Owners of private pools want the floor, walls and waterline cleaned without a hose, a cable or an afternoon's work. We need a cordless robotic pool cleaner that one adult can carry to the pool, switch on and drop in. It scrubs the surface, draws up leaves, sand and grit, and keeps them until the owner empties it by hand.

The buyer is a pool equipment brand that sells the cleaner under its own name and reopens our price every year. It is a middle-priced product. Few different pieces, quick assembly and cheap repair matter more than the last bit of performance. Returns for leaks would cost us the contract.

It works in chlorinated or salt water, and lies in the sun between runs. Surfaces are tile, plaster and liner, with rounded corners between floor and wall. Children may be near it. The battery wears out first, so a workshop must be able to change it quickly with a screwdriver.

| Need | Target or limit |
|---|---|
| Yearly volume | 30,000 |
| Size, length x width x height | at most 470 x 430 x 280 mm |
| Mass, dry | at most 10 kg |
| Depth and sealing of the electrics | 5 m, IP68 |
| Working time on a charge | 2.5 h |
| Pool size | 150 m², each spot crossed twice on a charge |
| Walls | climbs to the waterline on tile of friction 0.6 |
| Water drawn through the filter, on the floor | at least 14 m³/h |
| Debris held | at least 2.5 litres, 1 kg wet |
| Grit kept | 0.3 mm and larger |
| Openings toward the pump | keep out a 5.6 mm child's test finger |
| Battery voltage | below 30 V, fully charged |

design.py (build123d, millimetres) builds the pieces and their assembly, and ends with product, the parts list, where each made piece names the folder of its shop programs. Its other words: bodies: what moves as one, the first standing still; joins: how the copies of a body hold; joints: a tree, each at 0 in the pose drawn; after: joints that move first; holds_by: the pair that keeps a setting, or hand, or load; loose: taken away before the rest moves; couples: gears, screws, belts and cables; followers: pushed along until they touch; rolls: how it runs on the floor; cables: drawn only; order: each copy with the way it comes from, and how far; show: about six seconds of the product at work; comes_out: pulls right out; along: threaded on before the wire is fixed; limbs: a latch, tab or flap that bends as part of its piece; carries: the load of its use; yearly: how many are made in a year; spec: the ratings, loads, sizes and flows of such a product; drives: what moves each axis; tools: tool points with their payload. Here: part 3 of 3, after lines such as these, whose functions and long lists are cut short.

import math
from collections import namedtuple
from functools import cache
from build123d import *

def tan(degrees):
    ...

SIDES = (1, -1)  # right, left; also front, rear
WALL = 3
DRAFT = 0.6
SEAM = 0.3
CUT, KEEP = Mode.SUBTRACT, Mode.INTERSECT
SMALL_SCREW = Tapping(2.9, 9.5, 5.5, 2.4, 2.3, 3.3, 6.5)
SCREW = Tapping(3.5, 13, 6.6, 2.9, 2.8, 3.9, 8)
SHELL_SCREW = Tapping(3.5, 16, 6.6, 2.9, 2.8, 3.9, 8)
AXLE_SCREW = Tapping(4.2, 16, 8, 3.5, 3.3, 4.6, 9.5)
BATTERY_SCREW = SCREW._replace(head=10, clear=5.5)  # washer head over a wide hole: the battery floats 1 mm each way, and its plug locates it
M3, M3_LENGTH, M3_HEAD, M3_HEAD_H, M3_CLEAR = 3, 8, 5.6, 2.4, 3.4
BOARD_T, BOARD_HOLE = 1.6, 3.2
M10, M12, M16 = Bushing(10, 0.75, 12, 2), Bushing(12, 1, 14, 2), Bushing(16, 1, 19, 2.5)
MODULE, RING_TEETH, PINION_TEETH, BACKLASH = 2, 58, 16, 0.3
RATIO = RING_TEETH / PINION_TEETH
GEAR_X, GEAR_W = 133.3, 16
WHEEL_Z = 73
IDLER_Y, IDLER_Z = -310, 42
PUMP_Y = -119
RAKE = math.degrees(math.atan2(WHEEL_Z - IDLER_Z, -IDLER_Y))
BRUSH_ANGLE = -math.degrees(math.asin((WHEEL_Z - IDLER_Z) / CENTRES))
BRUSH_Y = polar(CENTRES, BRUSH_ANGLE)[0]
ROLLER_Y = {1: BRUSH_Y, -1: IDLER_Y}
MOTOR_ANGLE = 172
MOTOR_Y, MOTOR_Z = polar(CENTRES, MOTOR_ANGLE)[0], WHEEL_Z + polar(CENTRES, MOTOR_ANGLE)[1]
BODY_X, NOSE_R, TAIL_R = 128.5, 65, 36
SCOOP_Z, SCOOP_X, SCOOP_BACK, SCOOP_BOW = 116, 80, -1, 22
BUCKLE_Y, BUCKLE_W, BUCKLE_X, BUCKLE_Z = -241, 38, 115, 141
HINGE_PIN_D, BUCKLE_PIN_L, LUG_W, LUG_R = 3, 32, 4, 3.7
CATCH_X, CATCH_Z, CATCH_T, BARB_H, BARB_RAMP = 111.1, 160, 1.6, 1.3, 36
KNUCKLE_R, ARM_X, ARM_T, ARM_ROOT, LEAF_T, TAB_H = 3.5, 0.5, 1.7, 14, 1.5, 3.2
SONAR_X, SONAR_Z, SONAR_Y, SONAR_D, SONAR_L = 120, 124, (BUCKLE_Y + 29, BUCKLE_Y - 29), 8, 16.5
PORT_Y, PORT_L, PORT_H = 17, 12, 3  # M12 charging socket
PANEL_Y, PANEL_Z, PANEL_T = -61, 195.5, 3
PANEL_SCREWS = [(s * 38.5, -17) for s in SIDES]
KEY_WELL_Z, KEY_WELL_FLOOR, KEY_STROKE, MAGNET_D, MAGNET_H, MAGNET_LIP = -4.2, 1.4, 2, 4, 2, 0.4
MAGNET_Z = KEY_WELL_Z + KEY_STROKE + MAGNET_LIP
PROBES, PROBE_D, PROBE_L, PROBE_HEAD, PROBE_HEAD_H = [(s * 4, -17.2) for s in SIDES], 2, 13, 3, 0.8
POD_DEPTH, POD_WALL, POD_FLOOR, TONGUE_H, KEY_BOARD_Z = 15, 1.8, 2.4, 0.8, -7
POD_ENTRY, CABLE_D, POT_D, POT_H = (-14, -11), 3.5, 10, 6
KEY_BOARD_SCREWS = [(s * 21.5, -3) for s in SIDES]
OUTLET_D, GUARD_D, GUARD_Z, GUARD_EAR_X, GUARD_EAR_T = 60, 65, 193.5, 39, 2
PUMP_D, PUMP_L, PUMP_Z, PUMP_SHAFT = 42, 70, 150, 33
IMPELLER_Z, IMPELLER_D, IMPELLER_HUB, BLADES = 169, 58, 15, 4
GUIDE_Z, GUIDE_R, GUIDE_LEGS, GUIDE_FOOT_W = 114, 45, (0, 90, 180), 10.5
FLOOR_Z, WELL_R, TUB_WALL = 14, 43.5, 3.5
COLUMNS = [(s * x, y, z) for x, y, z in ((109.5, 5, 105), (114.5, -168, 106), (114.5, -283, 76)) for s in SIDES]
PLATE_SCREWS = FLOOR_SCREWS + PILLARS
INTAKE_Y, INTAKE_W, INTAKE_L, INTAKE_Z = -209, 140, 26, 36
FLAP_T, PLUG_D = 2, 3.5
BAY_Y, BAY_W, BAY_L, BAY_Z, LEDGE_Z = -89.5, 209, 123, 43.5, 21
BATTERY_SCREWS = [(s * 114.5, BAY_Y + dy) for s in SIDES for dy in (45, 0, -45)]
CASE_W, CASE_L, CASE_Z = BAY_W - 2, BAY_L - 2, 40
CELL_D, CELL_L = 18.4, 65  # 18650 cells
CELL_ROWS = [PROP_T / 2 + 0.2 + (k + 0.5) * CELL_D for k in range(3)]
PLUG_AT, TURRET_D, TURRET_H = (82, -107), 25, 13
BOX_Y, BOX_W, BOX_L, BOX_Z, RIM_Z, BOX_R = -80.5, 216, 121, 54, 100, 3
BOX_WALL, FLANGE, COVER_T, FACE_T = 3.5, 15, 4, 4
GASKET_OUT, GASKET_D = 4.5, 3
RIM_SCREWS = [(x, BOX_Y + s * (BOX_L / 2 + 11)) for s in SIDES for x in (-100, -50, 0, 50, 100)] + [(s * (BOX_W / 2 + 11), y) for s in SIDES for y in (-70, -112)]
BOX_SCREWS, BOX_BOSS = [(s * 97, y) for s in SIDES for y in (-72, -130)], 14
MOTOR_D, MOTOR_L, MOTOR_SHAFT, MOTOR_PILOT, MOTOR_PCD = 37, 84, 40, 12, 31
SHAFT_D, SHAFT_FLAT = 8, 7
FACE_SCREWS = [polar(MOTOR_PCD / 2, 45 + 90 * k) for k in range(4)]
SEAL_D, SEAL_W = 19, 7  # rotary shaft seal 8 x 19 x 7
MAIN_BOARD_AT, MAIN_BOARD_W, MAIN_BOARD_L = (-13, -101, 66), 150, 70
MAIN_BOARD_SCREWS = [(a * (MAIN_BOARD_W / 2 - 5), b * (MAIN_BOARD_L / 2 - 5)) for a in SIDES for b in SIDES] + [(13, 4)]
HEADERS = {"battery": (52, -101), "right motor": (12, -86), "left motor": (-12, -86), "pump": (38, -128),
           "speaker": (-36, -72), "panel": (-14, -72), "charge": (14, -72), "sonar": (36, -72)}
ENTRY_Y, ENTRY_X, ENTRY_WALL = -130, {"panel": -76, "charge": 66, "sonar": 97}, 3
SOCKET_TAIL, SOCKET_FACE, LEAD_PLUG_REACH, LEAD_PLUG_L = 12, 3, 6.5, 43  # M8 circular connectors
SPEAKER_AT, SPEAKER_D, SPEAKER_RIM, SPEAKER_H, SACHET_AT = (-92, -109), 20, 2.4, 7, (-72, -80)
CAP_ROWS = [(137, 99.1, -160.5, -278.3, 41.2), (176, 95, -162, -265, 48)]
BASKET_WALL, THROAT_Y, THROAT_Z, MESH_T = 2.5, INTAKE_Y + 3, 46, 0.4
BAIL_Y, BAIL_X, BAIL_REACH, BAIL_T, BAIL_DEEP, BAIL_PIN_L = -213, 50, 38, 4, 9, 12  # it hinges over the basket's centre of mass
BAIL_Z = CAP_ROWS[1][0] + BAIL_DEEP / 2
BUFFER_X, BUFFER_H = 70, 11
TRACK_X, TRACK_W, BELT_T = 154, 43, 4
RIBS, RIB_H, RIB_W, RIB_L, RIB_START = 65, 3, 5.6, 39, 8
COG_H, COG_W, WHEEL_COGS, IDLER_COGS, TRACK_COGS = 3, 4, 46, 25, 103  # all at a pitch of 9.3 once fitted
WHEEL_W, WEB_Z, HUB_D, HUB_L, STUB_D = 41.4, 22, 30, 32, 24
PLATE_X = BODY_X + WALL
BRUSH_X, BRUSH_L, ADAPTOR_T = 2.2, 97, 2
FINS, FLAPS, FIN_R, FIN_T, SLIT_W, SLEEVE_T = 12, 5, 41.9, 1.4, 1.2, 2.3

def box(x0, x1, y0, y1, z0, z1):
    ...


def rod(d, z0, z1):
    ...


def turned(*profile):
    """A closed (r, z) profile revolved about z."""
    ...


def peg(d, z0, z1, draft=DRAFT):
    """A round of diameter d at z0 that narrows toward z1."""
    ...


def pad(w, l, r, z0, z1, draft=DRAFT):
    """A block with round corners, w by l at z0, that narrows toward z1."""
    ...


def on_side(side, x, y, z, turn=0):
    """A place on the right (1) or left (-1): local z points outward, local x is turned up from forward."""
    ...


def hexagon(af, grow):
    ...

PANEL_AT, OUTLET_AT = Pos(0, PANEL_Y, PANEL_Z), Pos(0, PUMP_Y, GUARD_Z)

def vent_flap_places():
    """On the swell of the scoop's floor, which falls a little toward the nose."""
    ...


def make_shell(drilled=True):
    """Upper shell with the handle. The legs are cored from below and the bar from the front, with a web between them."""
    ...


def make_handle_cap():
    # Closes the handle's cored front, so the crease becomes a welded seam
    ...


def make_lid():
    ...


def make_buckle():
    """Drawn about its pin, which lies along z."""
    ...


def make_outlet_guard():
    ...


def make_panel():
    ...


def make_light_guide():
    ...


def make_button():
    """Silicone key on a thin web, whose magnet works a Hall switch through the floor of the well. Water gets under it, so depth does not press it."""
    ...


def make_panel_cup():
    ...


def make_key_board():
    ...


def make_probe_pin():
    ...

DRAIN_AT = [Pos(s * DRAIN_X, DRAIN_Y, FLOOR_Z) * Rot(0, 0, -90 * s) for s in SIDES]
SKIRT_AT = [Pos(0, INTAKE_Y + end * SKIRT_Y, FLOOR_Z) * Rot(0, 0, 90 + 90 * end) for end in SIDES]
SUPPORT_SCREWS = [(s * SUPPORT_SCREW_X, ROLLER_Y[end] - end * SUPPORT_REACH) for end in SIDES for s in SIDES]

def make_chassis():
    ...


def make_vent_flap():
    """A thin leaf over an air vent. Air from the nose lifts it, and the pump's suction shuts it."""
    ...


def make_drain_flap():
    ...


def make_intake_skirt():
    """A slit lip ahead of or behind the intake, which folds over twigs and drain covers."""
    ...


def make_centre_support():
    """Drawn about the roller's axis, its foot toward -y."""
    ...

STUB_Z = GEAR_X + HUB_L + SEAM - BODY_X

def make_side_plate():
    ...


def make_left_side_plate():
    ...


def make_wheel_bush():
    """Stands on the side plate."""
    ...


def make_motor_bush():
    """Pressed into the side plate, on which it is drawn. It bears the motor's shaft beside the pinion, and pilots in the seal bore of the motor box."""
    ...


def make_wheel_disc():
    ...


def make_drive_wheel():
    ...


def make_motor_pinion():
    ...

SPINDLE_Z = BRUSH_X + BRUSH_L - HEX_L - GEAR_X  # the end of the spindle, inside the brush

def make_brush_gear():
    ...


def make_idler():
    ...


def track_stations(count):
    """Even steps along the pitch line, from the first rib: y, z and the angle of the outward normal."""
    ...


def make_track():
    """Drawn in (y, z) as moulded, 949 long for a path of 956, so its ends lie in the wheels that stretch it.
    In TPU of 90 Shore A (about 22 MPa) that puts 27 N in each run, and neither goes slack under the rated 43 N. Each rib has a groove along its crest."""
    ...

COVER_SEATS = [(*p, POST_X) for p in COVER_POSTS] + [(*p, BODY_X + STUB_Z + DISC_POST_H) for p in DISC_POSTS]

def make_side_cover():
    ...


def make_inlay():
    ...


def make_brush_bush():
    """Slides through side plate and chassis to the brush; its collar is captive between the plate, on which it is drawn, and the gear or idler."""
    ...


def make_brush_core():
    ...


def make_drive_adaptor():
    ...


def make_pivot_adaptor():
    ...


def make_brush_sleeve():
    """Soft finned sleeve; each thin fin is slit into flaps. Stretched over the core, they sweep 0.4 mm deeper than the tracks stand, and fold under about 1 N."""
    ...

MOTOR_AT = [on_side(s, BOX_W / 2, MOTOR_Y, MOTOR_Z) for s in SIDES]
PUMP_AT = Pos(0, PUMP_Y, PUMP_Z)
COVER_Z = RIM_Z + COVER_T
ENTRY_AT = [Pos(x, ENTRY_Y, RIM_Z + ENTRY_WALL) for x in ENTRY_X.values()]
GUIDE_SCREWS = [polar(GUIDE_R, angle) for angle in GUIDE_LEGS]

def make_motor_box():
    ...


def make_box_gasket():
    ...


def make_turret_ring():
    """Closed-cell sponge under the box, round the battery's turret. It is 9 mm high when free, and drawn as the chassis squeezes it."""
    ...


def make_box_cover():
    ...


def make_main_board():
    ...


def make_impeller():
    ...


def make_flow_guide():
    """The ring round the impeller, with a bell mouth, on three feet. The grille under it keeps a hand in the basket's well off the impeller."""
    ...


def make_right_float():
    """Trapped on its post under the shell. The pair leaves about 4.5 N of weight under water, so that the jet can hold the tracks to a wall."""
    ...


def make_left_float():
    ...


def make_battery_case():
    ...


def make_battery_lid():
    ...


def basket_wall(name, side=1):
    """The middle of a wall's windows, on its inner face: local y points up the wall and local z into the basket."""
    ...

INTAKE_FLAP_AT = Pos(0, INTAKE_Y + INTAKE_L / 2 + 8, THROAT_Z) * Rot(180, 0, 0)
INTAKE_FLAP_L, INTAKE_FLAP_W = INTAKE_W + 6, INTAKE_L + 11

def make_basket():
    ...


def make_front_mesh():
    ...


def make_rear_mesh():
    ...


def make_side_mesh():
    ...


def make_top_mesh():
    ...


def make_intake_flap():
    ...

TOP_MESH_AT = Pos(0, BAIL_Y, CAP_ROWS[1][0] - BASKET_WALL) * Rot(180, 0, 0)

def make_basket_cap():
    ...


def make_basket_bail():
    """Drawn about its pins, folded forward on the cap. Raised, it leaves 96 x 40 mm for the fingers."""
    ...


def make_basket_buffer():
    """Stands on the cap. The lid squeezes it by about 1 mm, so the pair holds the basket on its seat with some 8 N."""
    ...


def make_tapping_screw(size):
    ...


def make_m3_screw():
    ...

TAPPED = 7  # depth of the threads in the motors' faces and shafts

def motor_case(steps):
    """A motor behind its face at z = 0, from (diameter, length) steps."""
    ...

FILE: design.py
def motor_shaft(long, flat_from):
    with BuildPart() as shaft:
        add(rod(SHAFT_D, -20, long))
        chamfer(shaft.edges().group_by(Axis.Z)[-1], 0.6)
        add([box(SHAFT_FLAT - SHAFT_D / 2, 9, -9, 9, flat_from, long), rod(M3, long - TAPPED - 1, long)], mode=CUT)
    return shaft.part


def make_gear_motor():
    return motor_case([(MOTOR_D, 26), (MOTOR_D - 1.2, MOTOR_L - 34), (MOTOR_D - 5, 8)])  # gearbox, can, encoder


def make_gear_motor_shaft():
    return motor_shaft(MOTOR_SHAFT, GEAR_X - BOX_W / 2 - 1)


def make_pump_motor():
    return motor_case([(PUMP_D, 8), (PUMP_D, PUMP_L - 22), (PUMP_D, 14)])  # end shield, stator, commutation electronics


def make_pump_motor_shaft():
    return motor_shaft(PUMP_SHAFT, IMPELLER_Z - PUMP_Z - 1)


def make_shaft_seal():
    r, out = SHAFT_D / 2, SEAL_D / 2 + 0.1
    with BuildPart() as seal:
        add(turned((out - 0.5, 0), (out, 0.7), (out, SEAL_W), (out - 1.5, SEAL_W), (out - 1.5, 2), (r + 2.2, 2), (r + 2.4, SEAL_W - 0.4), (r + 1.4, SEAL_W - 0.4),
                   (r, 5), (r + 1.2, 2), (r, 0.7), (r + 1.2, 0)))
    return seal.part


def make_cell_pack():
    """Six groups of three 18650 cells with their nickel strips and protection board."""
    with BuildPart() as pack:
        with Locations(*[(0, s * y, CELL_D / 2) for s in SIDES for y in CELL_ROWS]), GridLocations(CELL_L + 1, 0, 3, 1):
            Cylinder(CELL_D / 2 - 0.05, CELL_L, rotation=(0, 90, 0))
        with Locations((0, 0, CELL_D / 2)), GridLocations(CELL_L + 1, 0, 4, 1):
            Box(1.2, 2 * CELL_ROWS[-1] + 8, 8)
        with Locations((10, -24, CELL_D + 0.6)):
            Box(90, 40, 1.8)
    return pack.part


def make_power_plug():
    """Stands on the turret of the battery's lid."""
    with BuildPart() as plug:
        add([rod(M12.d, -WALL - M12.nut_t - 0.2, 14), rod(M12.d + 4, 0, 2)])
        chamfer(plug.edges().group_by(Axis.Z)[-1], 1)
    return plug.part


def make_power_socket():
    """Drawn on the underside of its dome. Its mouth is a funnel, and the plug stops 1.5 short of its floor."""
    with BuildPart() as socket:
        add([rod(M16.d, -7, 9), rod(M16.d + 5, -2, 0)])
        add([rod(M12.d + 0.1, -7, 4.5), peg(M12.d + 2.1, -7, -5.5, 45)], mode=CUT)
    return socket.part


def make_charge_port():
    """Goes in from inside the shell with its lead and plug on, and takes its nut outside."""
    with BuildPart() as port:
        add([rod(M12.d, -PORT_L, PORT_H), rod(M12.d + 4, -WALL - 2, -WALL)])
        add(rod(7, PORT_H - 9, PORT_H), mode=CUT)
    return port.part


def make_lead_socket():
    with BuildPart() as socket:
        add([rod(M10.d, -SOCKET_TAIL, 0), rod(13, 0, SOCKET_FACE)])
        add(rod(8, SOCKET_FACE - 7, SOCKET_FACE), mode=CUT)
    return socket.part


def make_lead_plug():
    """Drawn from its front end: threaded ring, body and gland."""
    with BuildPart() as plug:
        add([rod(8, 0, LEAD_PLUG_REACH), rod(10, LEAD_PLUG_REACH, 11), rod(12.5, 11, LEAD_PLUG_L - 10), rod(11, LEAD_PLUG_L - 10, LEAD_PLUG_L)])
        chamfer(plug.edges().group_by(Axis.Z)[0], 0.4)
    return plug.part


def make_panel_nut(size):
    with BuildPart() as nut:
        extrude(hexagon(size.af, 0), size.nut_t, dir=(0, 0, -1))
        Hole(size.d / 2)
    return nut.part


def make_port_cap():
    with BuildPart() as cap:
        add(turned((0, -4), (3.1, -4), (4, -2.6), (4, 0), (M12.d / 2 + 2.5, 0), (M12.d / 2 + 2.5, 1.8), (M12.d / 2 + 1.5, 2.6), (0, 2.6)))
        with Locations((M12.d / 2 + 4, 0)):
            add(pad(9, 6, 2, 0, 1.6, 0))  # pull tab
    return cap.part


def make_sonar():
    with BuildPart() as sonar:
        add(rod(SONAR_D, -SONAR_L, -0.8))
    return sonar.part


def make_speaker():
    r = SPEAKER_D / 2
    with BuildPart() as speaker:
        add(turned((0, 0), (r, 0), (r, -SPEAKER_RIM), (r - 2, -SPEAKER_RIM), (r - 2, -SPEAKER_H), (0, -SPEAKER_H)))
    return speaker.part


def make_sachet():
    with BuildPart() as sachet:
        add(box(-22, 22, -14, 14, -6, 0))
        fillet(sachet.edges(), 2.5)
    return sachet.part


def make_potting():
    with BuildPart() as plug:
        add(peg(POT_D - 0.04, 0, POT_H, -DRAFT))
        Hole(CABLE_D / 2 + 0.05)
    return plug.part


def make_hinge_pin(long):
    with BuildPart() as pin:
        add(rod(HINGE_PIN_D, 0, long))
        chamfer(pin.edges().filter_by(GeomType.CIRCLE), 0.3)
        add(rod(HINGE_PIN_D + 0.1, long - LUG_W + 0.3, long - 0.3))  # straight knurl, 3.25 over its crests, as a plain band
    return pin.part


def make_key_magnet():
    with BuildPart() as magnet:
        add(rod(MAGNET_D, 0, MAGNET_H))
        chamfer(magnet.edges().filter_by(GeomType.CIRCLE), 0.2)
    return magnet.part


# ---------------------------------------------------------------- assembly

def pinion_turn(angle):
    """How a pinion that stands at this angle in the ring is turned to mesh."""
    return angle + (RIB_START + 180 / RING_TEETH - angle) * RATIO


IDLER_TURN = min((angle for _, _, angle in track_stations(TRACK_COGS)), key=lambda angle: abs(angle - 180 - RAKE)) - 180 / IDLER_COGS
ROLLER_TURN = {1: pinion_turn(BRUSH_ANGLE), -1: IDLER_TURN}
DOWN = Rot(180, 0, 0)
PORT_PLACE = Pos(0, PORT_Y, SCOOP_Z) * Rot(-DRAFT, 0, 0)


def at_wheels(x, turn=RAKE):
    return [on_side(s, x, 0, WHEEL_Z, turn) for s in SIDES]


def at_motors(x):
    return [on_side(s, x, MOTOR_Y, MOTOR_Z, pinion_turn(MOTOR_ANGLE)) for s in SIDES]


def at_rollers(x, ends=SIDES, turn=None):
    """Front right, front left, rear right, rear left."""
    return [on_side(s, x, ROLLER_Y[end], IDLER_Z, turn or ROLLER_TURN[end]) for end in ends for s in SIDES]


if __name__ == "__main__":
    screw, small_screw, shell_screw, axle_screw, battery_screw = map(make_tapping_screw, (SCREW, SMALL_SCREW, SHELL_SCREW, AXLE_SCREW, BATTERY_SCREW))
    m10_nut, m12_nut, m16_nut = map(make_panel_nut, (M10, M12, M16))
    sealing_screw, shaft_screw, seal = make_m3_screw(), make_m3_screw(), make_shaft_seal()
    track, wheel, idler, wheel_bush, disc = make_track(), make_drive_wheel(), make_idler(), make_wheel_bush(), make_wheel_disc()
    pinion, brush_gear, gear_motor, gear_shaft = make_motor_pinion(), make_brush_gear(), make_gear_motor(), make_gear_motor_shaft()
    core, sleeve, drive_adaptor, pivot_adaptor = make_brush_core(), make_brush_sleeve(), make_drive_adaptor(), make_pivot_adaptor()
    brush_bush, support, side_cover, inlay, drain_flap = make_brush_bush(), make_centre_support(), make_side_cover(), make_inlay(), make_drain_flap()
    buckle, buckle_pin, sonar, probe, side_mesh = make_buckle(), make_hinge_pin(BUCKLE_PIN_L), make_sonar(), make_probe_pin(), make_side_mesh()
    motor_bush, skirt, bail_pin, buffer = make_motor_bush(), make_intake_skirt(), make_hinge_pin(BAIL_PIN_L), make_basket_buffer()
    vent_flap = make_vent_flap()
    buckles = [Plane((s * BUCKLE_X, BUCKLE_Y, BUCKLE_Z), (s, 0, 0), (0, -s, 0)).location for s in SIDES]
    bay, guide, mated = Pos(0, BAY_Y), Pos(0, PUMP_Y, GUIDE_Z), Pos(0, 0, SOCKET_FACE - LEAD_PLUG_REACH)
    key_board = PANEL_AT * Pos(0, 0, KEY_BOARD_Z - BOARD_T)

    assembly = Compound(children=[
        Location() * make_chassis(),  # Chassis-1
        Location() * make_shell(),  # Shell-1
        Location() * make_handle_cap(),  # Handle cap-1
        Location() * make_lid(),  # Lid-1
        *[place * buckle for place in buckles],  # Buckle
        *[place * Pos(0, 0, -BUCKLE_PIN_L / 2) * buckle_pin for place in buckles],  # Buckle pin
        OUTLET_AT * make_outlet_guard(),  # Outlet guard-1
        PANEL_AT * make_panel(),  # Panel-1
        PANEL_AT * make_light_guide(),  # Light guide-1
        PANEL_AT * make_button(),  # Button-1
        PANEL_AT * Pos(0, 0, MAGNET_Z) * make_key_magnet(),  # Key magnet-1
        PANEL_AT * make_panel_cup(),  # Panel cup-1
        key_board * make_key_board(),  # Key board-1
        *[PANEL_AT * Pos(*p, PANEL_T) * probe for p in PROBES],  # Probe pin
        *[on_side(1, SONAR_X, y, SONAR_Z) * sonar for y in SONAR_Y],  # Sonar
        PORT_PLACE * make_charge_port(),  # Charge port-1
        PORT_PLACE * DOWN * m12_nut,  # Panel nut-1
        PORT_PLACE * Pos(0, 0, PORT_H) * make_port_cap(),  # Port cap-1
        *[place * vent_flap for place in vent_flap_places()],  # Vent flap
        *[place * drain_flap for place in DRAIN_AT],  # Drain flap
        *[place * skirt for place in SKIRT_AT],  # Intake skirt
        Location() * make_motor_box(),  # Motor box-1
        Pos(*PLUG_AT, BOX_Z) * make_turret_ring(),  # Turret ring-1
        Pos(0, BOX_Y, RIM_Z - 0.27 * GASKET_D) * make_box_gasket(),  # Box gasket-1
        Location() * make_box_cover(),  # Box cover-1
        Pos(MAIN_BOARD_AT) * make_main_board(),  # Main board-1
        Pos(*SPEAKER_AT, RIM_Z) * make_speaker(),  # Speaker-1
        Pos(*SACHET_AT, RIM_Z) * make_sachet(),  # Desiccant-1
        ENTRY_AT[0] * make_lead_socket(),  # Panel socket-1
        ENTRY_AT[1] * make_lead_socket(),  # Charge socket-1
        ENTRY_AT[2] * make_lead_socket(),  # Sonar socket-1
        *[place * Pos(0, 0, -ENTRY_WALL) * m10_nut for place in ENTRY_AT],  # Socket nut
        ENTRY_AT[0] * mated * make_lead_plug(),  # Panel plug-1
        ENTRY_AT[1] * mated * make_lead_plug(),  # Charge plug-1
        ENTRY_AT[2] * mated * make_lead_plug(),  # Sonar plug-1
        PANEL_AT * Pos(*POD_ENTRY, -POD_DEPTH) * DOWN * make_potting(),  # Potting-1
        *[place * gear_motor for place in MOTOR_AT],  # Gear motor
        *[place * gear_shaft for place in at_motors(BOX_W / 2)],  # Gear motor shaft
        PUMP_AT * make_pump_motor(),  # Pump motor-1
        PUMP_AT * make_pump_motor_shaft(),  # Pump motor shaft-1
        *[place * Pos(0, 0, FACE_T) * seal for place in (*MOTOR_AT, PUMP_AT)],  # Shaft seal
        Pos(0, PUMP_Y, IMPELLER_Z) * make_impeller(),  # Impeller-1
        guide * make_flow_guide(),  # Flow guide-1
        Location() * make_right_float(),  # Right float-1
        Location() * make_left_float(),  # Left float-1
        bay * make_battery_case(),  # Battery case-1
        bay * make_battery_lid(),  # Battery lid-1
        bay * Pos(0, 0, FLOOR_Z + WALL) * make_cell_pack(),  # Cell pack-1
        Pos(*PLUG_AT, CASE_Z + TURRET_H + WALL) * make_power_plug(),  # Power plug-1
        Pos(*PLUG_AT, CASE_Z + TURRET_H) * m12_nut,  # Panel nut-2
        Pos(*PLUG_AT, BOX_Z + TURRET_H) * make_power_socket(),  # Power socket-1
        Pos(*PLUG_AT, BOX_Z + TURRET_H + COVER_T) * DOWN * m16_nut,  # Power socket nut-1
        Location() * make_basket(),  # Basket-1
        Location() * make_basket_cap(),  # Basket cap-1
        TOP_MESH_AT * make_top_mesh(),  # Top mesh-1

        Pos(0, BAIL_Y, BAIL_Z) * make_basket_bail(),  # Basket bail-1
        *[on_side(s, BAIL_X + SEAM - BAIL_PIN_L / 2, BAIL_Y, BAIL_Z) * bail_pin for s in SIDES],  # Bail pin
        *[Pos(s * BUFFER_X, BAIL_Y, CAP_ROWS[1][0]) * DOWN * buffer for s in SIDES],  # Basket buffer
        basket_wall("front") * make_front_mesh(),  # Front mesh-1
        basket_wall("rear") * make_rear_mesh(),  # Rear mesh-1
        *[basket_wall("side", s) * side_mesh for s in SIDES],  # Side mesh
        INTAKE_FLAP_AT * make_intake_flap(),  # Intake flap-1
        Plane.YZ.offset(BODY_X).location * make_side_plate(),  # Right side plate-1
        Plane.YZ.offset(-BODY_X).location * make_left_side_plate(),  # Left side plate-1
        *[place * wheel_bush for place in at_wheels(PLATE_X)],  # Wheel bush
        *[place * motor_bush for place in at_motors(PLATE_X)],  # Motor bush
        *[place * wheel for place in at_wheels(GEAR_X, RIB_START)],  # Drive wheel
        *[place * disc for place in at_wheels(BODY_X + STUB_Z)],  # Wheel disc
        *[place * pinion for place in at_motors(GEAR_X)],  # Motor pinion
        *[place * brush_gear for place in at_rollers(GEAR_X, [1])],  # Brush gear
        *[place * idler for place in at_rollers(GEAR_X, [-1])],  # Idler
        *[Plane.YZ.offset(s * TRACK_X).location * track for s in SIDES],  # Track
        *[place * side_cover for place in at_wheels(0)],  # Side cover
        *[place * inlay for place in at_wheels(0)],  # Inlay
        *[place * brush_bush for place in at_rollers(PLATE_X)],  # Brush bush
        *[place * core for place in at_rollers(BRUSH_X + ADAPTOR_T)],  # Brush core
        *[place * sleeve for place in at_rollers(BRUSH_X, turn=180 / FINS)],  # Brush sleeve
        *[place * drive_adaptor for place in at_rollers(BRUSH_X + BRUSH_L)],  # Drive adaptor
        *[place * DOWN * pivot_adaptor for place in at_rollers(BRUSH_X)],  # Pivot adaptor
        *[Pos(0, ROLLER_Y[end], IDLER_Z) * Rot(0, 0, 90 - 90 * end) * support for end in SIDES],  # Centre support
        *[Pos(*p, COVER_Z) * screw for p in RIM_SCREWS],  # Screw
        *[Pos(*p, BOX_Z - WALL) * DOWN * screw for p in BOX_SCREWS],  # Screw
        *[on_side(s, PLATE_X, *p) * screw for s in SIDES for p in PLATE_SCREWS],  # Screw
        *[place * screw for place in at_rollers(GEAR_X + SPINDLE_Z + WALL)],  # Screw
        *[place * Pos(p) * screw for place in at_wheels(WALL) for p in COVER_SEATS],  # Screw
        *[Pos(*p, LEDGE_Z - WALL) * DOWN * battery_screw for p in BATTERY_SCREWS],  # Battery screw
        *[guide * Pos(*p, 2.5) * small_screw for p in GUIDE_SCREWS],  # Small screw
        *[PANEL_AT * Pos(*p, PANEL_T - 1.4) * small_screw for p in PANEL_SCREWS],  # Small screw
        *[OUTLET_AT * Pos(s * GUARD_EAR_X, 0, GUARD_EAR_T) * small_screw for s in SIDES],  # Small screw
        *[Pos(*p, FLOOR_Z - WALL) * DOWN * small_screw for p in SUPPORT_SCREWS],  # Small screw
        *[Pos(MAIN_BOARD_AT) * Pos(*p, BOARD_T) * small_screw for p in MAIN_BOARD_SCREWS],  # Small screw
        *[key_board * Pos(p) * DOWN * small_screw for p in KEY_BOARD_SCREWS],  # Small screw
        *[Pos(x, y, z - WALL) * DOWN * shell_screw for x, y, z in COLUMNS],  # Shell screw
        *[place * axle_screw for place in at_wheels(BODY_X + STUB_Z + WALL)],  # Axle screw
        *[place * Pos(*p, FACE_T) * sealing_screw for place in (*MOTOR_AT, PUMP_AT) for p in FACE_SCREWS],  # Sealing screw
        *[place * shaft_screw for place in (*at_motors(BOX_W / 2 + MOTOR_SHAFT + 2.5), PUMP_AT * Pos(0, 0, PUMP_SHAFT + 2.5))],  # Shaft screw
    ])


# ---------------------------------------------------------------- product

GREY, DARK, BLACK = "#8f9395 plastic", "#38383a plastic", "black plastic"
X, Y, UP, BELOW = [1, 0, 0], [0, 1, 0], [0, 0, 1], [0, 0, -1]
NAMED_SIDES = [(1, 1, "right"), (2, -1, "left")]
MOTOR_RPM, MOTOR_TORQUE, MESH_EFFICIENCY, PUMP_RPM, PUMP_TORQUE = 170, 0.9, 0.9, 2800, 0.2
VOLTS, MOTOR_VOLTS = 22.2, 24
POLES = {"panel": 8, "charge": 4, "sonar": 3}  # no plug fits another's socket
BEND = 3.5  # radius of a lead's bends, in diameters


def copies(name, *numbers):
    return [f"{name}-{n}" for n in numbers]


def numbered(name, **counts):
    """The copies of one piece, by what they are used for."""
    numbers = iter(range(1, sum(counts.values()) + 1))
    return {use: [f"{name}-{next(numbers)}" for _ in range(count)] for use, count in counts.items()}


SCREWS = numbered("Screw", rim=len(RIM_SCREWS), box=4, right_plate=len(PLATE_SCREWS), left_plate=len(PLATE_SCREWS), spindle=4,
                  right_cover=len(COVER_SEATS), left_cover=len(COVER_SEATS))
SMALL_SCREWS = numbered("Small screw", guide=3, panel=2, guard=2, support=4, main=len(MAIN_BOARD_SCREWS), key=2)
SEALING_SCREWS = numbered("Sealing screw", right=4, left=4, pump=4)


def made(material, finish, *names, **more):
    return {name: {"folder": name.lower().replace(" ", "_"), "material": material, "finish": finish, **more} for name in names}


def bought(name, material, finish, grams, **more):
    return {"bought": name, "material": material, "finish": finish, "grams": grams, **more}


def stainless(name, **more):
    return {"bought": name, "material": "stainless steel 316", "finish": "stainless steel", **more}


def thread(is_male, d, pitch, z0, z1, at=(0, 0)):
    return {"male": is_male, "d": d, "pitch": pitch, "from": [*at, z0], "to": [*at, z1]}


def male(size, z0, z1):
    return thread(True, size.d, size.pitch, z0, z1)


def tapped(points, z, depth):
    return [thread(False, M3, 0.5, z, z - depth, p) for p in points]


def put(names, way=None, travel=40, **more):
    return {"put": [names] if isinstance(names, str) else names, **({"from": list(way), "travel": travel} if way else {}), **more}


def cable(d, finish, *corners):
    """A lead from corner to corner, with its bends rounded."""
    points = [Vector(p) for p in corners]
    ways = [(b - a).normalized() for a, b in zip(points, points[1:])]
    through = [(points[0], ways[0])]
    for point, a, b in zip(points[1:], ways, ways[1:]):
        reach = BEND * d * tan(a.get_angle(b) / 2)
        middle = point + (b - a).normalized() * (math.hypot(BEND * d, reach) - BEND * d)
        through += [(point - a * reach, a), (middle, (a + b).normalized()), (point + b * reach, b)]
    return {"d": d, "finish": finish, "through": [["frame", list(p), list(way)] for p, way in (*through, (points[-1], ways[-1]))]}


def pair(d, *corners):
    """A red and a black wire side by side."""
    run = Vector(corners[-1]) - Vector(corners[0])
    aside = Vector(-run.Y, run.X).normalized() * 0.85 * d
    return [cable(d, f"{colour} rubber", *[Vector(p) + aside * s for p in corners]) for s, colour in zip(SIDES, ("red", "black"))]


def cores(count, pitch):
    """The finish of each wire of a lead, and the place of its pin along the header."""
    return [(f"{colour} rubber", (k - (count - 1) / 2) * pitch) for k, colour in enumerate(("blue", "yellow", "green", "white", "red", "black")[-count:])]


def to_header(name, z, along=0):
    """The last corners of a lead that comes down from height z to the main board."""
    x, y = HEADERS[name]
    return [(x + along, y, z), (x + along, y, MAIN_BOARD_AT[2] + BOARD_T)]


LOOPS = {"pump": [(-PUMP_D / 2, PUMP_Y), (-64, PUMP_Y), (-64, -97), (-30, -97), (-14, -92), (38, -92)],
         "speaker": [(-92, -72), (-66, -72), (-66, -110), (-36, -110)],
         "panel": [(-76, -80), (-54, -80), (-54, -116), (-30, -116), (-30, -80)],
         "charge": [(66, -82), (43, -82), (43, -114), (28, -114), (28, -80)],
         "sonar": [(100, -72), (86, -72), (86, -92), (72, -92), (72, -72)]}


def service_loop(name, z, along=0):
    """A lead's way through the box at height z, and down to its header."""
    return [*[(x, y, z) for x, y in LOOPS[name]], *to_header(name, z, along)]


def from_socket(name, z):
    return [(ENTRY_X[name], ENTRY_Y, RIM_Z + ENTRY_WALL - SOCKET_TAIL), (ENTRY_X[name], ENTRY_Y, z)]


def from_plug(name):
    return [(ENTRY_X[name], ENTRY_Y, z) for z in (GLAND_Z, LOOP_Z)]


GLAND_Z = RIM_Z + ENTRY_WALL + SOCKET_FACE - LEAD_PLUG_REACH + LEAD_PLUG_L
LOOP_Z, SONAR_LEAD_X, POD_LEAD = GLAND_Z + 13, SONAR_X - SONAR_L + 2, (POD_ENTRY[0], PANEL_Y + POD_ENTRY[1])


def brush_half(n, out):
    back = [-v for v in out]
    return {"group": f"brush {n}", "steps": [put(f"Brush core-{n}"), put(f"Pivot adaptor-{n}", back), put(f"Drive adaptor-{n}", out), put(f"Brush sleeve-{n}", out, 110)]}


def running_gear(n, s, side):
    out = [s, 0, 0]
    return [{"group": f"{side} plate", "steps": [put(f"{side.title()} side plate-1"), put(f"Motor bush-{n}", out)]},
            put(f"@{side} plate", out), put(copies("Brush bush", n, n + 2), out), put(SCREWS[f"{side}_plate"], out),
            put([f"Brush gear-{n}", f"Idler-{n}"], out, 90), put(SCREWS["spindle"][n - 1::2], out, 110),
            put(f"Motor pinion-{n}", out), put(f"Shaft screw-{n}", out), put(f"Wheel bush-{n}", out), put(f"Drive wheel-{n}", out, 50),
            put(f"Wheel disc-{n}", out), put(f"Axle screw-{n}", out), put(f"Track-{n}", out, 50),
            put(f"Side cover-{n}", out), put(SCREWS[f"{side}_cover"], out, 60), put(f"Inlay-{n}", out)]


GEAR_MOTOR = f"planetary gear motor 37 mm, {MOTOR_VOLTS} V, {MOTOR_RPM} rpm, {MOTOR_TORQUE} N m, Hall encoder, stainless shaft {SHAFT_D} x {MOTOR_SHAFT}"
PUMP_MOTOR = f"brushless motor 42 mm with built-in driver, {MOTOR_VOLTS} V 60 W, {PUMP_RPM} rpm, stainless shaft {SHAFT_D} x {PUMP_SHAFT}"
CHARGE_PORT = "sealed two-pole charging socket M12, IP68, 30 V 4 A, rear mount, with its gasket and moulded-on lead"

product = {
    "name": "Cordless robotic pool cleaner",
    "yearly": 30000,
    "pieces": {
        **made("ASA", GREY, "Shell", "Handle cap", "Chassis", "Side cover"),
        **made("PP-GF30", GREY, "Right side plate", "Left side plate"),  # the track's pull tilts the stub by less than 0.5 degrees
        **made("ASA", DARK, "Inlay"),
        **made("ASA", BLACK, "Outlet guard"),
        **made("PC", "#3c3f42 clear", "Lid"),
        **made("PC", "#262626 plastic", "Panel", "Panel cup"),
        **made("PC", "#0a6cf0 plastic", "Light guide"),
        **made("silicone", "#262626 rubber", "Button"),
        **made("silicone", "red rubber", "Box gasket"),
        **made("silicone", "black rubber", "Intake flap", "Drain flap", "Vent flap", "Intake skirt", "Basket buffer"),
        **made("FR4", "green plastic", "Main board", "Key board"),
        **made("stainless steel 316", "stainless steel", "Probe pin"),
        **made("PC-ABS", BLACK, "Motor box", "Box cover", "Battery case", "Battery lid"),
        **made("PA6-GF30", BLACK, "Impeller"),
        **made("ABS", BLACK, "Flow guide"),
        **made("ABS", DARK, "Brush core", "Drive adaptor", "Pivot adaptor", "Basket", "Basket cap", "Basket bail"),
        **made("fabric", "light grey fabric", "Front mesh", "Rear mesh", "Side mesh", "Top mesh"),
        **made("foam", "white foam", "Right float", "Left float"),  # rigid, with closed cells
        **made("acetal (POM)", GREY, "Buckle", "Drive wheel", "Idler"),
        **made("acetal (POM)", BLACK, "Centre support", "Motor bush"),
        **made("PBT-GF30", "white plastic", "Motor pinion", "Brush gear"),
        **made("PA6", "white plastic", "Wheel disc"),
        **made("HDPE", "white plastic", "Wheel bush", "Brush bush"),
        **made("TPU", "black rubber", "Track"),
        **made("rubber EPDM", "black rubber", "Brush sleeve", "Turret ring"),  # the ring as sponge
        "Gear motor": bought(GEAR_MOTOR, "steel", "zinc steel", 370, threads=tapped(FACE_SCREWS, 0, TAPPED)),
        "Gear motor shaft": bought(GEAR_MOTOR, "stainless steel 316", "stainless steel", 22, threads=tapped([(0, 0)], MOTOR_SHAFT, TAPPED + 1)),
        "Pump motor": bought(PUMP_MOTOR, "steel", "blackened steel", 530, threads=tapped(FACE_SCREWS, 0, TAPPED)),
        "Pump motor shaft": bought(PUMP_MOTOR, "stainless steel 316", "stainless steel", 20, threads=tapped([(0, 0)], PUMP_SHAFT, TAPPED + 1)),
        "Shaft seal": bought("rotary shaft seal 8 x 19 x 7, twin lip, NBR, stainless spring", "rubber NBR", "black rubber", 4),
        "Cell pack": bought("lithium-ion pack 6S3P 18650, 22.2 V 10500 mAh, with protection board and thermistor", "steel", "#2f7fc0 plastic", 930),
        "Power plug": bought("sealed two-pole blind-mate plug M12, 30 V 10 A, with its gasket", "PA6", BLACK, 7, threads=[male(M12, 0, -WALL - M12.nut_t)]),
        "Power socket": bought("sealed two-pole blind-mate socket M16, 30 V 10 A, with its gasket", "PA6", BLACK, 8, threads=[male(M16, 0, 9)]),
        "Charge port": bought(CHARGE_PORT, "PA6", BLACK, 5, threads=[male(M12, -WALL, PORT_H)]),
        **{f"{name.title()} socket": stainless(f"circular connector M8 A, {poles} pins, panel, front mount, 30 V, IP68, with its gasket", grams=6,
                                               threads=[male(M10, 0, -SOCKET_TAIL), thread(False, 8, 1, SOCKET_FACE, SOCKET_FACE - 7)]) for name, poles in POLES.items()},
        **{f"{name.title()} plug": bought(f"circular cable plug M8 A, {poles} pins, straight, 30 V, IP68", "PA6", BLACK, 6,
                                          threads=[thread(True, 8, 1, 0, LEAD_PLUG_REACH)]) for name, poles in POLES.items()},
        **{name: stainless(f"thin panel nut M{size.d}x{size.pitch}, hexagon {size.af}", threads=[thread(False, size.d, size.pitch, 0, -size.nut_t)])
           for name, size in (("Socket nut", M10), ("Panel nut", M12), ("Power socket nut", M16))},
        "Port cap": bought("sealing cap for M12 charging socket", "silicone", "black rubber", 1),
        "Sonar": bought("potted underwater ultrasonic transducer 8 mm, 1 MHz", "epoxy", DARK, 2),
        "Speaker": bought("vibration speaker (surface exciter), 20 mm, 8 ohm, 1 W", "ABS", BLACK, 7),
        "Desiccant": bought("silica gel sachet 5 g, self-adhesive", "card", "#c9a56a paint", 5),
        "Potting": bought("epoxy potting resin", "epoxy resin", BLACK, 0.5),
        **{name: stainless(f"hinge pin {HINGE_PIN_D} x {long}, knurled at one end") for name, long in (("Buckle pin", BUCKLE_PIN_L), ("Bail pin", BAIL_PIN_L))},
        "Key magnet": bought(f"epoxy-coated disc magnet {MAGNET_D} x {MAGNET_H}, N35", "neodymium", "black paint", 0.2),
        "Battery screw": stainless(f"washer-head screw for plastics {SCREW.d} x {SCREW.length}", threads=[thread(True, SCREW.d, -1.3, 0, -SCREW.length)]),
        "Sealing screw": stainless("self-sealing pan screw M3x8 with O-ring and locking patch", threads=[thread(True, M3, 0.5, 0, -M3_LENGTH)]),
        "Shaft screw": stainless("pan screw M3x8 with locking patch", threads=[thread(True, M3, 0.5, 0, -M3_LENGTH)]),
        **{name: stainless(f"TAPPING {size.d}x{size.length}") for name, size in
           (("Screw", SCREW), ("Small screw", SMALL_SCREW), ("Shell screw", SHELL_SCREW), ("Axle screw", AXLE_SCREW))},
    },
    "bodies": {
        "frame": ["Chassis-1"],
        **{f"{side} wheel": [f"Drive wheel-{n}"] for n, _, side in NAMED_SIDES},
        **{f"{side} pinion": [f"Gear motor shaft-{n}", f"Motor pinion-{n}", f"Shaft screw-{n}"] for n, _, side in NAMED_SIDES},
        **{f"{side} {end} brush": [f"{gear}-{n}", SCREWS["spindle"][n + k - 1], *[f"{name}-{n + k}" for name in ("Drive adaptor", "Brush core", "Pivot adaptor", "Brush sleeve")]]
           for end, gear, k in (("front", "Brush gear", 0), ("rear", "Idler", 2)) for n, _, side in NAMED_SIDES},
        "impeller": ["Pump motor shaft-1", "Impeller-1", "Shaft screw-3"],
        **{f"{side} buckle": [f"Buckle-{n}"] for n, _, side in NAMED_SIDES},
        "lid": ["Lid-1"],
        "basket": ["Basket-1", "Basket cap-1", "Front mesh-1", "Rear mesh-1", "Side mesh-1", "Side mesh-2", "Top mesh-1", "Intake flap-1",
                   *copies("Bail pin", 1, 2), *copies("Basket buffer", 1, 2)],
        "bail": ["Basket bail-1"],
    },
    "joins": [
        ["Handle cap-1", "Shell-1", "weld"], ["Light guide-1", "Panel-1", "glue"], ["Panel cup-1", "Panel-1", "weld"],  # all welds are ultrasonic
        *[[pin, other, how] for pin in copies("Probe pin", 1, 2) for other, how in (("Panel-1", "glue"), ("Key board-1", "solder"))],
        *[[name, "Shell-1", "glue"] for name in copies("Sonar", 1, 2)],
        *[[name, "Shell-1", "press"] for name in copies("Buckle pin", 1, 2)],
        ["Port cap-1", "Charge port-1", "press"], ["Button-1", "Panel-1", "press"], ["Key magnet-1", "Button-1", "press"],
        *[[name, "Chassis-1", "snap"] for name in copies("Intake skirt", 1, 2)],
        *[[name, "Chassis-1", "snap"] for name in copies("Drain flap", 1, 2)],
        *[[name, "Box cover-1", "glue"] for name in ("Speaker-1", "Desiccant-1")],
        ["Potting-1", "Panel cup-1", "glue"],
        *[[name, "Shell-1", "snap"] for name in copies("Vent flap", 1, 2)],
        ["Turret ring-1", "Motor box-1", "glue"],
        *[[name, "Motor box-1", "press"] for name in copies("Shaft seal", 1, 2)],
        *[[name, "Box cover-1", "press"] for name in ("Shaft seal-3", "Right float-1", "Left float-1")],
        ["Cell pack-1", "Battery case-1", "glue"], ["Battery lid-1", "Battery case-1", "weld"],
        *[[name, "Basket-1", "glue"] for name in ("Front mesh-1", "Rear mesh-1", "Side mesh-1", "Side mesh-2")],  # bonded, not moulded in
        ["Top mesh-1", "Basket cap-1", "glue"], ["Intake flap-1", "Basket-1", "snap"],
        *[[f"{name}-{n}", "Basket cap-1", how] for n in (1, 2) for name, how in (("Bail pin", "press"), ("Basket buffer", "snap"))],
        ["Basket cap-1", "Basket-1", "snap"],
        *[[f"Motor bush-{n}", f"{side.title()} side plate-1", "press"] for n, _, side in NAMED_SIDES],
        *[[f"Inlay-{n}", f"Side cover-{n}", "snap"] for n in (1, 2)],
        *[[f"{name}-{n}", f"Brush core-{n}", how] for n in (1, 2, 3, 4) for name, how in (("Drive adaptor", "glue"), ("Pivot adaptor", "glue"), ("Brush sleeve", "press"))],
    ],
    "joints": [
        *[{"name": f"{side} {name}", "type": "hinge", "on": "frame", "moves": f"{side} {name}", "at": [s * x, y, z], "axis": X}
          for name, x, y, z in (("wheel", GEAR_X + HUB_L / 2, 0, WHEEL_Z), ("pinion", BOX_W / 2, MOTOR_Y, MOTOR_Z),
                                ("front brush", BODY_X, BRUSH_Y, IDLER_Z), ("rear brush", BODY_X, IDLER_Y, IDLER_Z)) for _, s, side in NAMED_SIDES],
        {"name": "impeller", "type": "hinge", "on": "frame", "moves": "impeller", "at": [0, PUMP_Y, PUMP_Z], "axis": UP},
        *[{"name": f"{side} buckle", "type": "hinge", "on": "frame", "moves": f"{side} buckle", "at": [s * BUCKLE_X, BUCKLE_Y, BUCKLE_Z], "axis": [0, s, 0],
           "range": [0, 173.5], "holds_by": [f"Buckle-{n}", "Lid-1"]} for n, s, side in NAMED_SIDES],
        {"name": "lid", "type": "slide", "on": "frame", "moves": "lid", "at": [0, BUCKLE_Y, CATCH_Z], "axis": UP, "range": [0, 240], "loose": True,
         "after": {"right buckle": 60, "left buckle": 60}},
        {"name": "basket", "type": "slide", "on": "frame", "moves": "basket", "at": [0, INTAKE_Y, THROAT_Z], "axis": UP, "range": [0, 190], "comes_out": True, "holds_by": "hand",
         "after": {"right buckle": 60, "left buckle": 60, "lid": 240}},
        {"name": "bail", "type": "hinge", "on": "basket", "moves": "bail", "at": [0, BAIL_Y, BAIL_Z], "axis": X, "range": [0, 180], "holds_by": "hand",
         "after": {"right buckle": 60, "left buckle": 60, "lid": 240}},
    ],
    "couples": [couple for n, _, side in NAMED_SIDES for couple in (
        {"follows": f"{side} pinion", "drive": f"{side} wheel", "ratio": RATIO, "between": [f"Motor pinion-{n}", f"Drive wheel-{n}"]},
        {"follows": f"{side} front brush", "drive": f"{side} wheel", "ratio": RATIO, "between": [f"Brush gear-{n}", f"Drive wheel-{n}"]},
        {"follows": f"{side} rear brush", "drive": f"{side} wheel", "between": [f"Idler-{n}", f"Drive wheel-{n}"], "belt": f"Track-{n}"})],
    "limbs": [{"name": "intake flap", "of": "Intake flap-1", "box": [[-INTAKE_FLAP_L, 5, -5], [INTAKE_FLAP_L, INTAKE_FLAP_W + 1, 1]],
               "at": list((INTAKE_FLAP_AT * Pos(0, 5, -FLAP_T / 2)).position), "axis": [-1, 0, 0], "range": [0, 70]},
              {"name": "button", "of": "Button-1", "box": [[-7.5, -7.5, KEY_WELL_Z], [7.5, 7.5, PANEL_T + 1]], "with": ["Key magnet-1"],
               "at": [0, PANEL_Y + 7.5, PANEL_Z + PANEL_T], "axis": X, "range": [0, 10]},
              *[{"name": f"{side} buckle arm", "of": f"Buckle-{n}", "box": [[-10, ARM_ROOT, -BUCKLE_W], [10, 30, BUCKLE_W]],
                 "at": [s * (BUCKLE_X + ARM_X - ARM_T / 2), BUCKLE_Y, BUCKLE_Z + ARM_ROOT], "axis": [0, s, 0], "range": [0, 7.5]}
                for n, s, side in NAMED_SIDES]],
    "followers": [{"joint": f"{side} buckle arm", "between": [f"{side} buckle arm", "Lid-1"], "toward": -1} for _, _, side in NAMED_SIDES],  # springs over the catch
    "rolls": {"along": Y, "wheels": [[f"{side} wheel", f"Drive wheel-{n}"] for n, _, side in NAMED_SIDES]},
    "drives": [
        *[{"joint": f"{side} wheel", "by": [f"Gear motor-{n}", f"Gear motor shaft-{n}"], "rated": round(MOTOR_TORQUE * RATIO * MESH_EFFICIENCY, 1),
           "peak": round(2 * MOTOR_TORQUE * RATIO * MESH_EFFICIENCY, 1), "speed": round(6 * MOTOR_RPM / RATIO * VOLTS / MOTOR_VOLTS)} for n, _, side in NAMED_SIDES],
        {"joint": "impeller", "by": ["Pump motor-1", "Pump motor shaft-1"], "rated": PUMP_TORQUE, "peak": 1.5 * PUMP_TORQUE, "speed": round(6 * PUMP_RPM * VOLTS / MOTOR_VOLTS)},
    ],
    "tools": [{"on": "Basket-1", "at": [0, INTAKE_Y, THROAT_Z], "payload_kg": 1}],  # wet debris, estimated
    # Rails: battery 22.2 V (25.2 V full), 3.1 A mean and 8 A peak, from the cell pack by plug and socket to J1 and a 10 A fuse;
    #   the drive rail, 22.2 V 8 A for all three motors, behind the switch Q1; 5 V 1 A from the step-down converter U1; 3.3 V 0.5 A from the regulator U2;
    #   3.3 V standby from U9, for the button's Hall switch alone.
    # Charging: 25.2 V 3.2 A from the port, on two poles each way of its plug, to J8 and a blocking diode.
    # Gear motors: 1 A rated, held to 2 A by the bridges U4 and U5; six wires each from J2 and J3 carry power and both Hall channels.
    # Pump motor: 2.7 A rated, 4 A peak, with its own driver; four wires from J4 with speed command and tacho. There are no brakes.
    # Panel: button, lamps and water probe on the eight-core lead from J5. Wet or dry, the button clears the flip-flop U10, which opens Q1
    #   without the controller U3; the drive rail stays off until U3 arms it again.
    # Power latch: the button or the charger enables U1, and U3 holds it on. Switched off, the robot draws about 0.07 mA.
    # Sonar: a sender, driven by Q4, and a receiver, with amplifier U8 and envelope detector D6, on the three-core lead from J6.
    # Speaker: amplifier U7, two wires from J7.
    # The five leads from the box cover have service loops, so that it can stand on edge beside the box while they are plugged in.
    # The charging lead hangs from the shell and drops into the open channel between the floats.
    "cables": [
        *pair(2.2, (PLUG_AT[0] - 28, PLUG_AT[1], CASE_Z - 2.4), (*PLUG_AT, CASE_Z - 2.4), (*PLUG_AT, CASE_Z + TURRET_H - M12.nut_t)),
        *pair(2.2, (*PLUG_AT, BOX_Z + TURRET_H + 9), (*PLUG_AT, 96), *to_header("battery", 96)),
        *[cable(1.3, finish, *[(x, MOTOR_Y - s * pin, 89) for x in (s * (BOX_W / 2 - MOTOR_L), HEADERS[f"{side} motor"][0] + pin)], *to_header(f"{side} motor", 89, pin))
          for _, s, side in NAMED_SIDES for finish, pin in cores(6, 2.5)],
        *[cable(1.8, finish, *service_loop("pump", 94.5 + pin / 2, pin)) for finish, pin in cores(4, 3.96)],
        *[cable(1.2, finish, *[(SPEAKER_AT[0], SPEAKER_AT[1] + pin, z) for z in (RIM_Z - SPEAKER_H, 82 + pin)], *service_loop("speaker", 82 + pin, pin))
          for finish, pin in cores(2, 2)],
        *[cable(1.5, "black rubber", *from_socket(name, z), *service_loop(name, z)) for name, z in zip(ENTRY_X, (86, 87, 83))],  # flat leads, by their thickness
        cable(CABLE_D, "black rubber", *from_plug("panel"), (-43, -124, LOOP_Z), (-40, -96, LOOP_Z), (*POD_LEAD, LOOP_Z), (*POD_LEAD, PANEL_Z + KEY_BOARD_Z - BOARD_T)),
        cable(CABLE_D, "black rubber", *from_plug("charge"), (43, -124, LOOP_Z), (40, -96, LOOP_Z), (0, -66, LOOP_Z), (0, -16, 111), (28, -3, 109),
              (27, PORT_Y, 91.5), (0, PORT_Y, 91.5), (0, PORT_Y, SCOOP_Z - PORT_L)),
        cable(CABLE_D, "black rubber", *from_plug("sonar"), (SONAR_LEAD_X - 1, -150, LOOP_Z), (SONAR_LEAD_X, -150, SONAR_Z), (SONAR_LEAD_X, SONAR_Y[0] + SONAR_D / 2, SONAR_Z)),
        cable(2, "black rubber", *[(SONAR_LEAD_X - 1, SONAR_Y[k], SONAR_Z - drop) for k, drop in ((0, SONAR_D / 2), (0, 14), (1, 14), (1, SONAR_D / 2))]),
    ],
    "order": [
        put("Chassis-1"), put(copies("Drain flap", 1, 2) + copies("Intake skirt", 1, 2), BELOW),
        {"group": "pump cover", "steps": [
            put("Box cover-1"), put("Shaft seal-3", UP), put(["Pump motor-1", "Pump motor shaft-1"], BELOW, 100), put(SEALING_SCREWS["pump"], UP),
            put([f"{name.title()} socket-1" for name in POLES], UP), put(["Speaker-1", "Desiccant-1", *copies("Socket nut", 1, 2, 3)], BELOW)]},
        {"group": "drive unit", "steps": [
            put("Motor box-1"), put("Power socket-1", BELOW), put("Power socket nut-1", UP, 60), put("Turret ring-1", BELOW),
            *[step for n, s, side in NAMED_SIDES for step in (
                put(f"Shaft seal-{n}", [s, 0, 0]), put([f"Gear motor-{n}", f"Gear motor shaft-{n}"], path=[[-s * (MOTOR_SHAFT + 3), 0, 0], [0, 0, 60]]),
                put(SEALING_SCREWS[side], [s, 0, 0]))],
            put("Main board-1", UP, 60), put(SMALL_SCREWS["main"], UP, 60), put("Box gasket-1", UP), put("@pump cover", UP), put(SCREWS["rim"], UP, 90),
            put("Impeller-1", UP), put("Shaft screw-3", UP), put("Flow guide-1", UP, 90), put(SMALL_SCREWS["guide"], UP, 90), put(["Right float-1", "Left float-1"], UP, 90)]},
        put("@drive unit", UP, 80), put(SCREWS["box"], BELOW, 70),
        {"group": "key", "steps": [put("Button-1"), put("Key magnet-1", BELOW)]},
        {"group": "panel", "steps": [
            put("Panel-1"), put("Light guide-1", BELOW), put(copies("Probe pin", 1, 2), UP), put("Key board-1", BELOW), put(SMALL_SCREWS["key"], BELOW),
            put("Panel cup-1", BELOW), put("Potting-1", in_place="poured"), put("@key", UP)]},
        {"group": "shell", "steps": [
            put("Shell-1"), put("Charge port-1", BELOW, 90), put("Panel nut-1", UP, 20), put("Port cap-1", UP, 20), put(copies("Vent flap", 1, 2), UP, 20), put("Handle cap-1", Y),
            put("@panel", UP), put("Outlet guard-1", UP), put(SMALL_SCREWS["panel"] + SMALL_SCREWS["guard"], UP),
            put(copies("Sonar", 1, 2), path=[[-50, 0, 0], [0, 0, -100]])]},
        put("@shell", UP, 170), put(copies("Shell screw", *range(1, 7)), BELOW, 120),
        *[put(f"{name.title()} plug-1", path=[[0, 0, 12], [-ENTRY_X[name] / 8, -50, 0], [0, 0, 150]]) for name in reversed(POLES)],  # through the basket's well, the outer one first
        *[step for k, end in enumerate(("front", "rear")) for step in (
            brush_half(2 * k + 1, X), brush_half(2 * k + 2, [-1, 0, 0]),
            {"group": f"{end} roller", "steps": [put(f"Centre support-{k + 1}"), put(f"@brush {2 * k + 1}", X), put(f"@brush {2 * k + 2}", [-1, 0, 0])]},
            put(f"@{end} roller", BELOW, 90))],
        put(SMALL_SCREWS["support"], BELOW),
        *[step for named in NAMED_SIDES for step in running_gear(*named)],
        {"group": "battery top", "steps": [put("Battery lid-1"), put("Power plug-1", UP), put("Panel nut-2", BELOW)]},
        {"group": "battery", "steps": [put("Battery case-1"), put("Cell pack-1", UP), put("@battery top", UP)]},
        put("@battery", BELOW, 60), put(copies("Battery screw", *range(1, 7)), BELOW),
        {"group": "basket cap", "steps": [
            put("Basket cap-1"), put("Top mesh-1", BELOW, 90), put("Basket bail-1", UP), *[put(f"Bail pin-{n}", [s, 0, 0]) for n, s, _ in NAMED_SIDES],
            put(copies("Basket buffer", 1, 2), UP)]},
        {"group": "basket", "steps": [
            put("Basket-1"), put("Front mesh-1", path=[[0, -5, 0], [0, 0, 130]]), put("Rear mesh-1", path=[[0, 5, 0], [0, 0, 130]]),
            *[put(f"Side mesh-{n}", path=[[-5 * s, 0, 0], [0, 0, 130]]) for n, s, _ in NAMED_SIDES], put("Intake flap-1", UP, 110), put("@basket cap", UP, 50)]},
        put("@basket", UP, 190), put("Lid-1", UP, 80), put(copies("Buckle", 1, 2), UP), *[put(f"Buckle pin-{n}", [0, -s, 0]) for n, s, _ in NAMED_SIDES],
    ],
    "show": [
        {"move": {"button": 10}, "seconds": 0.2},
        {"move": {"button": 0}, "seconds": 0.1},
        {"light": True, "seconds": 0.2},
        {"move": {"roll": 450, "impeller": 2880, "intake flap": 60}, "seconds": 1.8, "steady": True},
        {"move": {"roll": 0, "impeller": 5040, "intake flap": 0}, "seconds": 1.5, "steady": True},
        {"move": {"right buckle": 70, "left buckle": 70}, "seconds": 0.5},
        {"move": {"lid": 240}, "seconds": 0.8},
        {"move": {"bail": 90}, "seconds": 0.3},
        {"move": {"basket": 170}, "seconds": 1},
    ],
    "carries": [{"on": ["Basket-1"], "newtons": 10}],
    "spec": {
        "size": [384, 424.7, 250.4], "grams": 9060, "volts": VOLTS, "watts": 69, "ip": 68, "run_hours": 2.5,
        "loads": [{"in": name, "bar": 0.5} for name in ("Motor box-1", "Battery case-1")],  # the leak test
        "flows": [{"of": "water", "bar": 0.05, "in": [0, INTAKE_Y, FLOOR_Z + 4], "out": [18, PUMP_Y, GUARD_Z - 4], "open": {"intake flap": 70}}],
    },
}
